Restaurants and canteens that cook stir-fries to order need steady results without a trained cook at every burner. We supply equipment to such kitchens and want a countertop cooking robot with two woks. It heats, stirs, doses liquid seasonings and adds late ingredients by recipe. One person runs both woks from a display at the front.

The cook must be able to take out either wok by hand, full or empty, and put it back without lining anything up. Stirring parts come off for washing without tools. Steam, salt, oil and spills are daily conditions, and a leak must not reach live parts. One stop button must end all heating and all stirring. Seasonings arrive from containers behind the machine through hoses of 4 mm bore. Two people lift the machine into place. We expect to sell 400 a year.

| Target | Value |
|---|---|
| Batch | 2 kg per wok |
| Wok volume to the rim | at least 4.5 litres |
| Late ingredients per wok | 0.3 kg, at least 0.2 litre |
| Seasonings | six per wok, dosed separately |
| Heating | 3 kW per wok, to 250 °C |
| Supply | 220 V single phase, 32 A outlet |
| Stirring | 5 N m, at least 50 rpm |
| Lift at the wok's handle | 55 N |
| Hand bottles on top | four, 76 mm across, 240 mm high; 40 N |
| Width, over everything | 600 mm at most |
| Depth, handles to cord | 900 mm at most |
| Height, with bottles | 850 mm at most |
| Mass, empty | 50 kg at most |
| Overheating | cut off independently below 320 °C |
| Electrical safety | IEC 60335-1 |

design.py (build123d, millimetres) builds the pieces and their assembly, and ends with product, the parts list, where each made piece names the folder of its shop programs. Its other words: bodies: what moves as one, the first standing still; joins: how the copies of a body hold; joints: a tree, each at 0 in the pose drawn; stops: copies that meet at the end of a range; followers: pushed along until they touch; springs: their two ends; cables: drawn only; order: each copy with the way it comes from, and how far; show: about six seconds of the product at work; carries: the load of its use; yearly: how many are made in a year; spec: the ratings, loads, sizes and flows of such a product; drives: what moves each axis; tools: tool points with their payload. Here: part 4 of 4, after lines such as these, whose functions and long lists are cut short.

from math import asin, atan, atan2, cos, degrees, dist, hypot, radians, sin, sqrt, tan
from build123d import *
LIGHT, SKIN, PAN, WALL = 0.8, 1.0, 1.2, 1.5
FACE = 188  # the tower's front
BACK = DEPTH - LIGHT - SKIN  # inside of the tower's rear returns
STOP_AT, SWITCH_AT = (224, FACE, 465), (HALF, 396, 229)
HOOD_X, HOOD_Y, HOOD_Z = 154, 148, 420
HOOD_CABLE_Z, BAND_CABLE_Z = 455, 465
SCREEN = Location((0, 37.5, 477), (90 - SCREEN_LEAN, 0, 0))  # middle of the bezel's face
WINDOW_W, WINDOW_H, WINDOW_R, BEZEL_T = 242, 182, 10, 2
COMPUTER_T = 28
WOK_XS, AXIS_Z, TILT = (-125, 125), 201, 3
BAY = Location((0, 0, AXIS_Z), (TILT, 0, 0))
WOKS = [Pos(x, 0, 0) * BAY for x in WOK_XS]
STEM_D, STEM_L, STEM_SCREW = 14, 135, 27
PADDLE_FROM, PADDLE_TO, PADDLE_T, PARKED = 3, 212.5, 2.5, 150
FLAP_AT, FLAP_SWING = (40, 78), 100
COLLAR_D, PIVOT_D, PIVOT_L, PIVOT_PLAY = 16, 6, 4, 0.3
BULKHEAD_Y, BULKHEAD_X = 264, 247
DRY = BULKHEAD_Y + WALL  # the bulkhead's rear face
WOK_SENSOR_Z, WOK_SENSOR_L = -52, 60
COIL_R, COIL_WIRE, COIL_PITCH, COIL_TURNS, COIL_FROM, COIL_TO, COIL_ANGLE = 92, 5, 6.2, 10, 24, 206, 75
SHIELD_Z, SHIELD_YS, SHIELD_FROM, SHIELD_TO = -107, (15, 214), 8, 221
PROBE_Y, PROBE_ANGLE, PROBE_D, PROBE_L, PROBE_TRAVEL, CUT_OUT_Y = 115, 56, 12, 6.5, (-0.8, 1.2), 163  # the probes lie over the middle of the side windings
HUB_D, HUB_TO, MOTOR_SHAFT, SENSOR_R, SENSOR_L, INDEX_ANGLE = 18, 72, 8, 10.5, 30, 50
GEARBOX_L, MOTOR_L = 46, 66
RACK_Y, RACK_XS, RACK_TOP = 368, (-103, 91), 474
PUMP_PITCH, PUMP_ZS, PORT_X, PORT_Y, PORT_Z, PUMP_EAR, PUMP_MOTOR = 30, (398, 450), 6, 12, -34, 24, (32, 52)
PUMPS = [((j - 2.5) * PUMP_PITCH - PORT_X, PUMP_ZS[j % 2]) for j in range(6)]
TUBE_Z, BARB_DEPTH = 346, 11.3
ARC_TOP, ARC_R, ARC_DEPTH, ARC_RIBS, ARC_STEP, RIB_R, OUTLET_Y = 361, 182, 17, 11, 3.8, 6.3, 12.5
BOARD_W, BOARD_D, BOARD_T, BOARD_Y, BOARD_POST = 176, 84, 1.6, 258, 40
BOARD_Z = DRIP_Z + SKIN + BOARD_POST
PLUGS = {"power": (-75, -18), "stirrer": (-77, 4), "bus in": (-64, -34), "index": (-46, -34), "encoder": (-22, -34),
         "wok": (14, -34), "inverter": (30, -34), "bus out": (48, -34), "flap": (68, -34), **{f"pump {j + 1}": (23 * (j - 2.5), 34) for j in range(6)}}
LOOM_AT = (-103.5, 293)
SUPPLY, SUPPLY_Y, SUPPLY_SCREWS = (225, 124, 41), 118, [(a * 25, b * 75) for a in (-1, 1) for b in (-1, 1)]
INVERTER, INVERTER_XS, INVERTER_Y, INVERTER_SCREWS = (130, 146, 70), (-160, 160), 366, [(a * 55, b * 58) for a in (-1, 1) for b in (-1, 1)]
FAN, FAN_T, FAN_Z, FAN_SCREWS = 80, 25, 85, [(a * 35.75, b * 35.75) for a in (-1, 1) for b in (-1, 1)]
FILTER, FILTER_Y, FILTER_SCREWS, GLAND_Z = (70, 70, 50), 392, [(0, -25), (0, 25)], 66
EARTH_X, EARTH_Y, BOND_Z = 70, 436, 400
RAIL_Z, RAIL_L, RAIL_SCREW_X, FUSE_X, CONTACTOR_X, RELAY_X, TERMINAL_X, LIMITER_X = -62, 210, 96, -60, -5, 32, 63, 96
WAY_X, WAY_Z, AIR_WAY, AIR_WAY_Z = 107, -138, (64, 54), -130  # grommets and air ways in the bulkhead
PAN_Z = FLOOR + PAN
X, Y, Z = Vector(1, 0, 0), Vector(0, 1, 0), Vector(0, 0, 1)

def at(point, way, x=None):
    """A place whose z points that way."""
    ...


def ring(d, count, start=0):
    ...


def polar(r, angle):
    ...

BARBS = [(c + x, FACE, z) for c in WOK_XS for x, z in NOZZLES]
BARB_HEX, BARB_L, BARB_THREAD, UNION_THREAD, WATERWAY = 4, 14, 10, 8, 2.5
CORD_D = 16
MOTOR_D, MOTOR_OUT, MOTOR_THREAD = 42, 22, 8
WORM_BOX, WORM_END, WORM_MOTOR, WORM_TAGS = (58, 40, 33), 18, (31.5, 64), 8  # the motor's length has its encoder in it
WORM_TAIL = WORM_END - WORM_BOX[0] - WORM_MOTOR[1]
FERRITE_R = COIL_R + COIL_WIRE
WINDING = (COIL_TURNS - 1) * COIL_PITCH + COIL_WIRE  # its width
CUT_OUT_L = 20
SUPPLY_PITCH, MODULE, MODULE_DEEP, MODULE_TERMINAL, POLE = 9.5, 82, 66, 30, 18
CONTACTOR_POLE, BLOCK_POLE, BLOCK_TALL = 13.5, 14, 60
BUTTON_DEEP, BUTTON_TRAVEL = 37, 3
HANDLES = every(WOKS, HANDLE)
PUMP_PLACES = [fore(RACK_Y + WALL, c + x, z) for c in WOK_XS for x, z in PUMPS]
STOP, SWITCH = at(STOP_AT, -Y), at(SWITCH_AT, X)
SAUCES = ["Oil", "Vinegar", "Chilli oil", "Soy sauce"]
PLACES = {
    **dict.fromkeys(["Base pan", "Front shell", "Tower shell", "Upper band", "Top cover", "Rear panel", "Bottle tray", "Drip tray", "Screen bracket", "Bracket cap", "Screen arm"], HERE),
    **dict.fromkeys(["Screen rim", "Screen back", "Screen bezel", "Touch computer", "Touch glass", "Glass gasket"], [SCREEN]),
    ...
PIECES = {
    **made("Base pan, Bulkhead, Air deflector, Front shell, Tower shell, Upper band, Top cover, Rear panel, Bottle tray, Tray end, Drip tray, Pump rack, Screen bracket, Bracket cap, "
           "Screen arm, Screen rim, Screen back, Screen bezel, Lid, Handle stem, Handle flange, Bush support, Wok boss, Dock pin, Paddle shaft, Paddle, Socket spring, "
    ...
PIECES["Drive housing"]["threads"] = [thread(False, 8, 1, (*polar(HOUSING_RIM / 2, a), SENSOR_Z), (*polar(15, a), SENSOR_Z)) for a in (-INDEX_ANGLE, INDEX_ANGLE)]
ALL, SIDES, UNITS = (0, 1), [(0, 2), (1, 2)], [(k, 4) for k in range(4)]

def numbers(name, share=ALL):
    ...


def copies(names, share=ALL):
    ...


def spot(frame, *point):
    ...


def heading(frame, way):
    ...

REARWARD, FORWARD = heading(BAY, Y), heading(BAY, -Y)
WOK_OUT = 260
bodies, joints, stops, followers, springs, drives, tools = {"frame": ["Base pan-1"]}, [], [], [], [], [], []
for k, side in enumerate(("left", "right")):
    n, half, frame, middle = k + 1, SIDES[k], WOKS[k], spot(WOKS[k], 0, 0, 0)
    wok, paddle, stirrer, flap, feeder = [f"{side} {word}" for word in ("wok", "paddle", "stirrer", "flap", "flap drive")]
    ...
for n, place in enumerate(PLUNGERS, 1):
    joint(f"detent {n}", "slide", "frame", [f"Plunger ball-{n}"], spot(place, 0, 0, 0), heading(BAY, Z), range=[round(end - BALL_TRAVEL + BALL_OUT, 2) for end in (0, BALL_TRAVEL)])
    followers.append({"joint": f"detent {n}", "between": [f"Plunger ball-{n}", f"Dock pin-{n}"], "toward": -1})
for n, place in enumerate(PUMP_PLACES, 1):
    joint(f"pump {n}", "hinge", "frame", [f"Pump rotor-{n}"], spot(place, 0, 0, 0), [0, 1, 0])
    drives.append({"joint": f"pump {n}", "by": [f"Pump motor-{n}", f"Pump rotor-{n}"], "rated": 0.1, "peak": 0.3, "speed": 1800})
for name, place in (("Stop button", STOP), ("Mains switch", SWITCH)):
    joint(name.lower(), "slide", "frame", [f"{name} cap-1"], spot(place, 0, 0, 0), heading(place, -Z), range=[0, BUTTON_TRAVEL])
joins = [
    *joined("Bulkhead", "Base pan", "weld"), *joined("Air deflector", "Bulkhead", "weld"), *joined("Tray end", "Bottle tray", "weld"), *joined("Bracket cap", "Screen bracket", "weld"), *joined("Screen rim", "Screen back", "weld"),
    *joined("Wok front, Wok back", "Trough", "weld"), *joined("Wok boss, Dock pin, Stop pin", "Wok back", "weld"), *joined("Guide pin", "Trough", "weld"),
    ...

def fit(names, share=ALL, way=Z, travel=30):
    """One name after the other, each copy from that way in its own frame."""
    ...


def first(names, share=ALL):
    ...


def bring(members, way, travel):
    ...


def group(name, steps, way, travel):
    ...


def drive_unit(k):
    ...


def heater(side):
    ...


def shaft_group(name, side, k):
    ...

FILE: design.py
def whole_wok(side):
    k = side[0]
    support = [*first("Bush support", side), *fit("Front bush", side, -Z)]
    blade = [*first("Paddle", side), *fit("Scraper standoff", side, -Z, 10), *fit("Scraper", side, -Z), *fit("Scraper washer, Scraper screw", side)]
    scoop = [*first("Feed flap", side), *fit("Front cheek", side), *fit("Rear cheek", side, -Z), *fit("Flap bar", side), *fit("Flap crank", side, -Z)]
    back = [*first("Wok back", side), *fit("Wok boss, Dock pin, Stop pin", side)]
    front = [*first("Wok front", side), *fit("Flap pivot, Support dowel, Handle flange", side), *fit("Handle stem", side, X)]
    steps = [*first("Trough", side), *fit("Guide pin", side), *group(f"back {k + 1}", back, REARWARD, 30), *group(f"front {k + 1}", front, FORWARD, 30), *fit("Boss O-ring", side),
             *group(f"support {k + 1}", support, REARWARD, 30), *fit("Sealing ring, Support screw", side), {"group": f"blade {k + 1}", "steps": blade},
             {"put": [f"@blade {k + 1}"], "turn": {"at": spot(WOKS[k], 0, 0, 0), "axis": REARWARD, "angle": PARKED - 90}, "path": [heading(BAY, (-20, 0, 20)), heading(BAY, Z * 200)]},
             *shaft_group("Paddle shaft", side, 2 * k),
             {"group": f"flap {k + 1}", "steps": scoop}, {"put": [f"@flap {k + 1}"], "path": [heading(BAY, Y * PIVOT_L), heading(BAY, Z * 80)]},
             *shaft_group("Flap shaft", side, 2 * k + 1), *fit("Bush screw", side), *fit("Handle", side, X, 150), *fit("Handle screw", side), *fit("Lid", side, Z, 60)]
    plungers = [step for n in numbers("Plunger body", side) for step in bring(copies("Plunger body, Plunger ball", UNITS[n]), heading(BAY, Z), 150)]
    return group(f"wok {k + 1}", steps, FORWARD, WOK_OUT + 20) + plungers + fit("Plunger nut", side, travel=150)


def earth(share):
    return fit("Earth stud", share, -Z) + fit("Earth washer, Earth terminal, Earth nut", share)


screen = [*first("Screen back"), *fit("Bezel standoff", ALL, -Z), *fit("Screen rim"), *fit("Bezel post", travel=60), *fit("Screen grommet", SIDES[0]),
          *bring(copies("Touch computer, Touch glass, Glass gasket"), heading(SCREEN, Z), 60),
          *group("arm", [*first("Screen arm"), *fit("Arm nut")], heading(SCREEN, -Z), 30), *fit("Computer screw, Screen bezel, Bezel screw")]
bracket = [*first("Screen bracket"), *fit("Bracket nut", travel=10), *fit("Bracket cap"), *fit("Bracket grommet"), *group("screen", screen, -Y, 30), *fit("Arm screw")]
tower = [*first("Tower shell"), *fit("Tower nut", travel=10), *earth((2, 3)), *fit("Upper band, Short pillar, Pillar"), *fit("Screen grommet", SIDES[1]),
         *bring(copies("Stop button body, Stop button cap"), -Y, 50), *fit("Stop button nut", travel=45), *group("bracket", bracket, -Y, 30), *fit("Bracket screw, Nozzle arc, Hose barb")]
dosing = [*first("Drip tray"), *fit("Drip tray nut"), *fit("Board stud", ALL, -Z), *fit("Drip tray end", ALL, Y), *fit("Cable sleeve, Drain pipe, Pump rack"), *fit("Board post, Inlet union, Union nut"),
          *[step for k in numbers("Pump motor") for step in bring(copies("Pump motor, Pump head, Pump rotor", (k, len(PUMP_PLACES))), Y, 65)], *fit("Pump screw")]
order = [
    *first("Base pan"), *fit("Corner nut, Pan nut", travel=8), *earth((0, 3)), *earth((1, 3)),
    *group("bulkhead", [*first("Bulkhead"), *fit("Bulkhead nut", travel=10), *fit("Air deflector", ALL, -Y)], Z, 130), *fit("Bulkhead grommet"), *fit("Foot", ALL, -Z), *fit("Foot washer, Foot screw", travel=50),
    *fit("Cord gland, Gland nut"),
    *[step for side in SIDES for step in bring(copies("Fan frame, Fan rotor", side), -Y, 40)], *fit("Fan screw"),
    *group("supply", [*first("Power supply"), *fit("Supply cover", travel=60), *fit("Cover screw")], Z, 80), *fit("Inverter, Mains filter", travel=320), *fit("Floor screw"),
    *fit("Mounting rail, Rail screw, Fuse holder, Contactor, Motor relay, Terminal block, Temperature limiter", travel=15),
    *fit("Dock", ALL, -Z), *fit("Dock washer, Dock screw", travel=220),
    *[step for k in range(4) for step in drive_unit(k)], *fit("Socket spring", ALL, -Z), *fit("Coupling socket", ALL, -Z, 45), *fit("Drive pin"),
    *fit("Wok sensor", ALL, -Z), *fit("Wok sensor nut", travel=50), *heater(SIDES[0]), *heater(SIDES[1]),
    *fit("Left guide, Middle guide, Right guide", ALL, -Y, 280), *fit("Guide screw"),
    *group("shell", [*first("Front shell"), *fit("Cradle seat", ALL, Y)], -Y, 220), *whole_wok(SIDES[0]), *whole_wok(SIDES[1]),
    *group("dosing", dosing, Z, 320), *fit("Drip tray screw"), *group("tower", tower, Z, 460), *fit("Tower screw"),
    {"put": copies("Control board"), "path": [[0, 0, 8], [0, 5, 0], [0, 0, 130]]}, *fit("Board screw", travel=130),
    *bring(copies("Mains switch body, Mains switch cap"), X, 50), *fit("Mains switch nut", travel=40),
    *fit("Deck screw, Corner washer, Corner screw"), *fit("Rear panel", ALL, Y), *fit("Rear screw, Top cover, Tray spacer, Tray bumper"),
    *group("tray", [*first("Bottle tray"), *fit("Tray end", ALL, Y, 50)], Z, 30), *fit("Tray screw"),
    *[step for k, sauce in enumerate(SAUCES) for step in bring(copies("Bottle, Bottle cap", UNITS[k]) + copies(sauce), Z, 60)],
]

# ---- Tubes and cables
# Mains, 220 V, 27.3 A for the heat and 29 A in all: cord 3 x 6 mm2 > filter 40 A > two fuses 16 A > contactor, which breaks line and neutral > two inverters (13.6 A each, 2.5 mm2) > coils.
#   Fuse 6 A > side switch > power supply, 24 V 25 A. Each inverter feeds its fan (24 V 0.1 A), holds its wok to 250 C by one probe, and reads its coil's cut-out.
# Each wok's other probe goes to a limiter of its own. The contactor's coil hangs on the stop button and both limiters in series, so either one cuts all heat at 290 C.
# Earth: the cord on a stud of its own in the pan; a lead from a second stud to the tower, which holds the side switch; filter, supply and inverters by their screws.
# 24 V logic, 2 A, from the supply through the block's fuse: both boards, the touch computer, the sensors, the limiters, and both coils through the stop button.
# 24 V motors, 11 A with all running and 16 A with both stirrers at their peak, through the relay, so that the stop cuts heat and drives: 1.5 mm2 and a Mega-Fit plug to each
#   board (fuse 15 A), which feeds its stirrer (built-in driver, 2.5 A, 5 A peak; speed, direction and Hall pulses in the same lead), its flap (0.6 A) and six pumps
#   (0.4 A each) by H-bridges that are limited to 1.1 A. They start one after the other, so that the supply gives 20 A at most.
# 5 V and 3.3 V are made on each board. Its inputs are the index and wok switches and the flap's encoder, which is zeroed on the flap's stop at low current;
#   RS-485 runs from the computer to both boards and their inverters, with a TVS array at each socket. Leads with unlike pin-outs have unlike plugs.
#   Each inverter isolates its bus, sensors and fan from the mains. Pull-downs keep the stirrer stopped and both buses free until the controller drives them.
# The stirrers work clockwise, seen from the front, and turn back a quarter turn only to free a jam; a flap tips only while its paddle is parked.
# A board's power cable has four cores, which part at the block for motors, logic and 0 V; it is drawn whole
def cable(d, finish, *corners):
    """Runs from corner to corner, and rounds each to three diameters."""
    points = [Vector(p) for p in corners]
    ways = [(b - a).normalized() for a, b in zip(points, points[1:])]
    through = [(points[0], ways[0])]
    for p, a, b in zip(points[1:], ways, ways[1:]):
        cut = 3.1 * d * tan(radians(a.get_angle(b)) / 2)
        through += [(p - a * cut, a), (p + b * cut, b)]
    through.append((points[-1], ways[-1]))
    return {"d": d, "finish": finish, "through": [["frame", [round(v, 2) for v in p], [round(v, 4) for v in way]] for p, way in through]}


def pair(d, apart, *corners):
    """Both leads, side by side."""
    return [cable(d, finish, *[Vector(p) + Vector(apart) * s for p in corners]) for s, finish in ((0.5, RED), (-0.5, BLACK))]


def lead(frame, start, length):
    """The first two corners of a cable that leaves a piece along its z, or against it."""
    return spot(frame, *start), spot(frame, start[0], start[1], start[2] + length)


def plug(c, name, rise):
    return lead(Pos(c, BOARD_Y, BOARD_Z + BOARD_T), (*PLUGS[name], 0), rise)


def drop(c, slot, top, bottom):
    """Down through the drip tray's sleeve, in one of eight slots or in the middle."""
    x, y = (0, 0) if slot is None else ring(17, 8)[slot]
    return [(c + LOOM_AT[0] + x, LOOM_AT[1] + y, z) for z in (top, bottom)]


def loom(c, name, slot, rise, bottom):
    return [*plug(c, name, rise), *drop(c, slot, BOARD_Z + BOARD_T + rise, bottom)]


def pole(x, side, length, tall=MODULE, y=MODULE_TERMINAL):
    """From a terminal of a device on the rail, up or down."""
    return lead(BAY * at((x, DRY + y, RAIL_Z), Z * side), (0, 0, tall / 2), length)


def supply_end(k):
    return (k * SUPPLY_PITCH, SUPPLY_Y + SUPPLY[0] / 2 - 4, PAN_Z + SUPPLY[2] - 13)


def barrel(k, length):
    """Out of an earth terminal."""
    return lead(PLACES["Earth terminal"][k] * at((21, 0, 2.8), X), (0, 0, 0), length)


def way(x, y, z=0):
    """In line with a grommet of the bulkhead."""
    return spot(BAY, x, y, WAY_Z + z)


BLACK, GREY, BROWN, BLUE, RED, EARTH = "black rubber", "grey plastic", "brown plastic", "blue plastic", "red plastic", "green plastic"
INVERTER_TOP, INVERTER_FRONT = PAN_Z + INVERTER[2] + 4, INVERTER_Y - INVERTER[1] / 2
FILTER_ENDS = FILTER_Y - FILTER[1] / 2, FILTER_Y + FILTER[1] / 2
FUSES, CONTACTS = [FUSE_X + POLE * k for k in (-1, 0, 1)], [CONTACTOR_X + CONTACTOR_POLE * (k - 1.5) for k in range(4)]  # line and neutral, left then right
ZERO_X, LOGIC_X, MOTORS_X = [TERMINAL_X + BLOCK_POLE * k for k in (-1, 0, 1)]
COIL_X, COIL_LANE = CONTACTOR_X + CONTACTOR_POLE, 9  # the contactor's coil terminals
BUS_WAYS = [[(-237, 345, 135)], [(95, 365, 245), (90, 362, 170)]]
SENSOR_WAYS = [[(-159, 306, 226), (-159, 304, 165)], [(91, 282, 212), (110, 283, 186), (110, 283, 150), (110, 304, 150)]]
POWER_WAYS = [[(-225, 395, 185), (TERMINAL_X + 7, 395, 185), (TERMINAL_X + 7, 345, 216)], []]
cables = []
for k, c in enumerate(WOK_XS):
    frame, s, x0 = WOKS[k], 2 * k - 1, INVERTER_XS[k]
    for j, (x, z) in enumerate(PUMPS):
        y, (barb_x, _, barb_z), socket_x = RACK_Y + WALL + PORT_Y, BARBS[6 * k + j], c + PLUGS[f"pump {j + 1}"][0]
        inlet, outlet, port, nose = c + x - PORT_X, c + x + PORT_X, z + PORT_Z + 3, RACK_Y + WALL - PUMP_MOTOR[1] - 3
        cables += [cable(6, "white plastic", (inlet, BACK - UNION_THREAD - BARB_L + 2, TUBE_Z), (inlet, y, TUBE_Z), (inlet, y, port)),
                   cable(6, "white plastic", (outlet, y, port), (outlet, y, TUBE_Z), (outlet, RACK_Y - 45, TUBE_Z), (barb_x, FACE + 55, barb_z), (barb_x, FACE + BARB_HEX + BARB_L, barb_z)),
                   *pair(1.4, (2.5, 0, 0), (c + x, nose, z), (c + x, nose - 8, z), *plug(c, f"pump {j + 1}", 20)[::-1])]
    index = PLACES["Hall switch"][k]
    tags, encoder = [lead(PLACES["Flap motor"][k] * at((0, u, -WORM_BOX[2] / 2), X), (0, 0, WORM_TAIL - WORM_TAGS), -length) for u, length in ((4, 14), (-4, 22))]
    motor = lead(PLACES["Stirrer motor"][k] * at((0, 0, 10 - GEARBOX_L - MOTOR_L), Y), (0, 0, MOTOR_D / 2 + 3), 33)
    sensor = lead(PLACES["Wok sensor"][k], (0, 0, WOK_SENSOR_L), 22)
    cables += [
        cable(5, BLACK, *loom(c, "stirrer", 7, 20, 280), (c - 85, 400, 280), *motor[::-1]),
        cable(3, GREY, *loom(c, "index", 1, 44, 300), *lead(index, (0, 0, SENSOR_L), 22)[::-1]),
        cable(3, GREY, *loom(c, "encoder", None, 32, encoder[1][2]), *encoder[::-1]),
        *pair(1.4, (1.1, 1.1, 1.1), *loom(c, "flap", 2, 52, tags[1][2] + 6), *tags[::-1]),
        cable(3, GREY, *loom(c, "wok", 5, 36, 235), *SENSOR_WAYS[k], *sensor[::-1]),
        cable(3, BLUE, *loom(c, "inverter", 3, 48, 250), (c - 112, 345, 250), *BUS_WAYS[k], (x0 + s * 20, INVERTER_Y - 50, 135), (x0 + s * 20, INVERTER_Y - 50, INVERTER_TOP)),
        cable(7, BLACK, *loom(c, "power", 6, 26, 185 + 70 * k), *POWER_WAYS[k], *pole(TERMINAL_X - 7 * s, 1, 32 + 20 * k, BLOCK_TALL)[::-1]),
        *pair(1.4, (1.5, 0, 0), (x0, BACK - PAN - FAN_T + 2, FAN_Z + FAN / 2), (x0, BACK - PAN - FAN_T + 2, FAN_Z + FAN / 2 + 8), (x0, INVERTER_Y + 56, FAN_Z + FAN / 2 + 8), (x0, INVERTER_Y + 56, INVERTER_TOP)),
        *[cable(3.5, finish, *pole(CONTACTS[2 * k + n], -1, 14 + 5 * n), (s * 45, 345, 100 - 5 * n), (s * (78 + 5 * n), 347 + 5 * n, 100 - 5 * n), (s * (78 + 5 * n), 347 + 5 * n, 140 - 5 * n),
                (x0 - s * (16 + 8 * n), INVERTER_Y - 53 + 6 * n, 140 - 5 * n), (x0 - s * (16 + 8 * n), INVERTER_Y - 53 + 6 * n, INVERTER_TOP)) for n, finish in enumerate((BROWN, BLUE))],
        cable(3.5, BROWN, *pole(FUSES[k + 1], 1, 14, y=20 + 8 * k), *pole(CONTACTS[2 * k], 1, 14, y=20 + 8 * k)[::-1]),
        cable(3.5, BLUE, (14 + 5 * k, FILTER_ENDS[0], 64), (14 + 5 * k, 339, 64), (CONTACTS[2 * k + 1], 339, 212), *pole(CONTACTS[2 * k + 1], 1, 14, y=38)[::-1]),
    ]
    ends = [(COIL_WIRE, "copper", (-s * 32, COIL_TO - 3, -89), (-s * 32, COIL_TO + 22, -89), -5, 5),
            (COIL_WIRE, "copper", (0, COIL_TO - WINDING + 2, -FERRITE_R), (0, COIL_TO - WINDING + 2, WAY_Z + 8), 3, 6),
            *[(2, "white plastic", (u * s, CUT_OUT_Y, -FERRITE_R - CUT_OUT_L), (u * s, CUT_OUT_Y, WAY_Z - 3), 4 + u / 4, -4) for u in (-6, 6)]]
    for u, dx, dz, end in ((s, -4, -6, [way(s * (WAY_X - 4), INVERTER_FRONT - 6.5, -6)]),  # from the probes, between cradle and coil to the coil's window
                           (-s, -8, -1, [way(s * (WAY_X - 8), DRY + 14, -1), pole(s * (WAY_X - 8), -1, 0, BLOCK_TALL, 14)[0]])):
        gap = [spot(frame, u * x, PROBE_Y, z) for x, z in (polar(90.5, PROBE_ANGLE - 94), polar(91, -56), (7, SHIELD_Z + 4), (7, WAY_Z - 8))]
        cables += [cable(2, "white plastic", *gap, way(s * (WAY_X + dx), BULKHEAD_Y - 14, dz), *end)]
    cables += [cable(d, finish, spot(frame, *a), spot(frame, *b), way(s * (WAY_X + dx), BULKHEAD_Y - 14, dz), way(s * (WAY_X + dx), INVERTER_FRONT - 6.5, dz)) for d, finish, a, b, dx, dz in ends]
cables += [
    cable(CORD_D, BLACK, (0, BACK - 8, GLAND_Z), (0, BACK + 85, GLAND_Z), (-110, BACK + 110, CORD_D / 2), (-220, BACK + 110, CORD_D / 2)),
    *[cable(4.5, finish, (x, BACK - 8, GLAND_Z + 2), (x, FILTER_ENDS[1], GLAND_Z + 2)) for x, finish in ((-4, BROWN), (1, BLUE))],
    cable(4.5, EARTH, (4, BACK - 8, GLAND_Z - 3), (4, EARTH_Y, GLAND_Z - 3), *barrel(0, 15)[::-1]),
    cable(3, EARTH, *barrel(2, 14), *drop(WOK_XS[0], 4, 365, 160), (-EARTH_X, 385, 160), *barrel(1, 30)[::-1]),
    cable(4.5, BROWN, (-16, FILTER_ENDS[0], 60), (-16, 340, 60), (FUSE_X, 305, 60), *pole(FUSE_X, -1, 20)[:1]),
    cable(3, BROWN, *pole(FUSES[0], 1, 14, y=38), (FUSES[0], 410, 200), (185, 410, 188), (185, SWITCH_AT[1], SWITCH_AT[2]), spot(SWITCH, 0, 0, -BUTTON_DEEP)),
    cable(3, BROWN, spot(SWITCH, 5.5, 0, -BUTTON_DEEP), spot(SWITCH, 5.5, 0, -BUTTON_DEEP - 14), (200, 420, 175), (-6, 420, 175), (-6, 345, 92), way(-7, 310, 2), way(-7, 245, 2), supply_end(-4)),
    cable(3, BLUE, (10, FILTER_ENDS[0], 70), (10, 342, 70), way(-4, 300, -6), way(-4, 245, -6), supply_end(-3)),
    cable(3.5, BLACK, supply_end(0), way(2, 245, -6), way(2, 288, -6), *pole(ZERO_X, -1, 40, BLOCK_TALL, 22)[::-1]),
    cable(3, RED, supply_end(2), way(7, 245, -1), way(7, 281, -1), *pole(LOGIC_X, -1, 34, BLOCK_TALL, 16)[::-1]),
    cable(3.5, RED, supply_end(3), way(3, 245, 6), way(3, 295, 6), *pole(RELAY_X, -1, 22)[::-1]),
    cable(3.5, RED, *pole(RELAY_X, 1, 13, y=20), *pole(MOTORS_X, 1, 24, BLOCK_TALL, 20)[::-1]),
    *[cable(1.4, finish, *[Vector(p) + Vector(1, -1, 1) * side for p in (*lead(STOP, (0, 0, -BUTTON_DEEP), -25), *drop(WOK_XS[1], 4, STOP_AT[2], 224))], *end[::-1])
      for finish, side, end in ((RED, 0.55, pole(LOGIC_X, 1, 30, BLOCK_TALL, 14)), (BLACK, -0.55, pole(RELAY_X + 2, 1, 12, y=COIL_LANE)))],
    cable(1.4, BLACK, *pole(RELAY_X - 2, -1, 6, y=COIL_LANE), *pole(COIL_X, -1, 6, y=COIL_LANE)[::-1]),
    *[cable(1.4, RED, *pole(x, 1, 6, y=14), *pole(s * (LIMITER_X - 4), 1, 17, BLOCK_TALL, 14)[::-1]) for s, x in ((1, RELAY_X - 2), (-1, COIL_X))],
    *pair(1.4, (0, 2, 0), *pole(LOGIC_X - 7, -1, 8, BLOCK_TALL, 38), *pole(LIMITER_X - 4, -1, 8, BLOCK_TALL, 38)[::-1]),
    cable(3, GREY, *pole(LIMITER_X - 4, -1, 24, BLOCK_TALL, COIL_LANE), *pole(4 - LIMITER_X, -1, 24, BLOCK_TALL, COIL_LANE)[::-1]),  # 24 V, 0 V and the contactor coil's circuit
    cable(1.4, BLACK, *pole(RELAY_X + 2, -1, 6, y=COIL_LANE), *pole(ZERO_X, -1, 17, BLOCK_TALL, COIL_LANE)[::-1]),
    cable(5, BLACK, *lead(SCREEN, (0, 0, -BEZEL_T - COMPUTER_T), -55), (0, HOOD_Y + 10, HOOD_CABLE_Z), (0, FACE - 10, BAND_CABLE_Z), (0, FACE + 28, BAND_CABLE_Z), *plug(WOK_XS[0], "bus in", 88)[::-1]),
    cable(4, BLACK, *plug(WOK_XS[0], "bus out", 22), (-10, FACE + 12, BOARD_Z + 24), *plug(WOK_XS[1], "bus in", 22)[::-1]),
]

product = {
    "name": "Dual-wok induction cooking robot",
    "yearly": 400,
    "pieces": PIECES,
    "bodies": bodies,
    "joins": joins,
    "joints": joints,
    "stops": stops,
    "followers": followers,
    "springs": springs,
    "drives": drives,
    "tools": tools,
    "cables": cables,
    "order": order,
    "show": [
        {"move": {"left stirrer": 360, "right stirrer": 360, **{f"pump {n}": 1080 for n in range(1, 13)}}, "seconds": 1.2, "steady": True},
        {"move": {"left flap drive": FLAP_SWING, "right flap drive": FLAP_SWING}, "seconds": 1.7},
        {"move": {"left flap drive": 0, "right flap drive": 0}, "seconds": 1.7},
        {"move": {"left stirrer": 720, "right stirrer": 720}, "seconds": 1, "steady": True},
        {"move": {"left wok": 150, "right wok": 150}, "seconds": 1.2},
        {"move": {"left wok": 0, "right wok": 0}, "seconds": 1.2},
    ],
    "carries": [{"on": [f"Trough-{n}"], "newtons": 20} for n in (1, 2)] + [{"on": ["Bottle tray-1"], "newtons": 40}],
    "spec": {"grams": 36500, "size": [520, None, None], "volts": 220, "watts": 6000, "hot": {"Trough-1": 250, "Trough-2": 250},
             "loads": [{"joint": "left paddle", "newton_metres": 5}, {"on": "Handle-1", "newtons": 55, "way": [0, 0, 1], "at": spot(HANDLES[0], STEM_L, 0, 0)}],
             "flows": [{"of": "sauce", "bar": 0.5, "in": [BARBS[0][0], FACE + BARB_L, BARBS[0][2]], "out": [BARBS[0][0], FACE - OUTLET_Y, BARBS[0][2] - 5], "bore": 2}]},
}
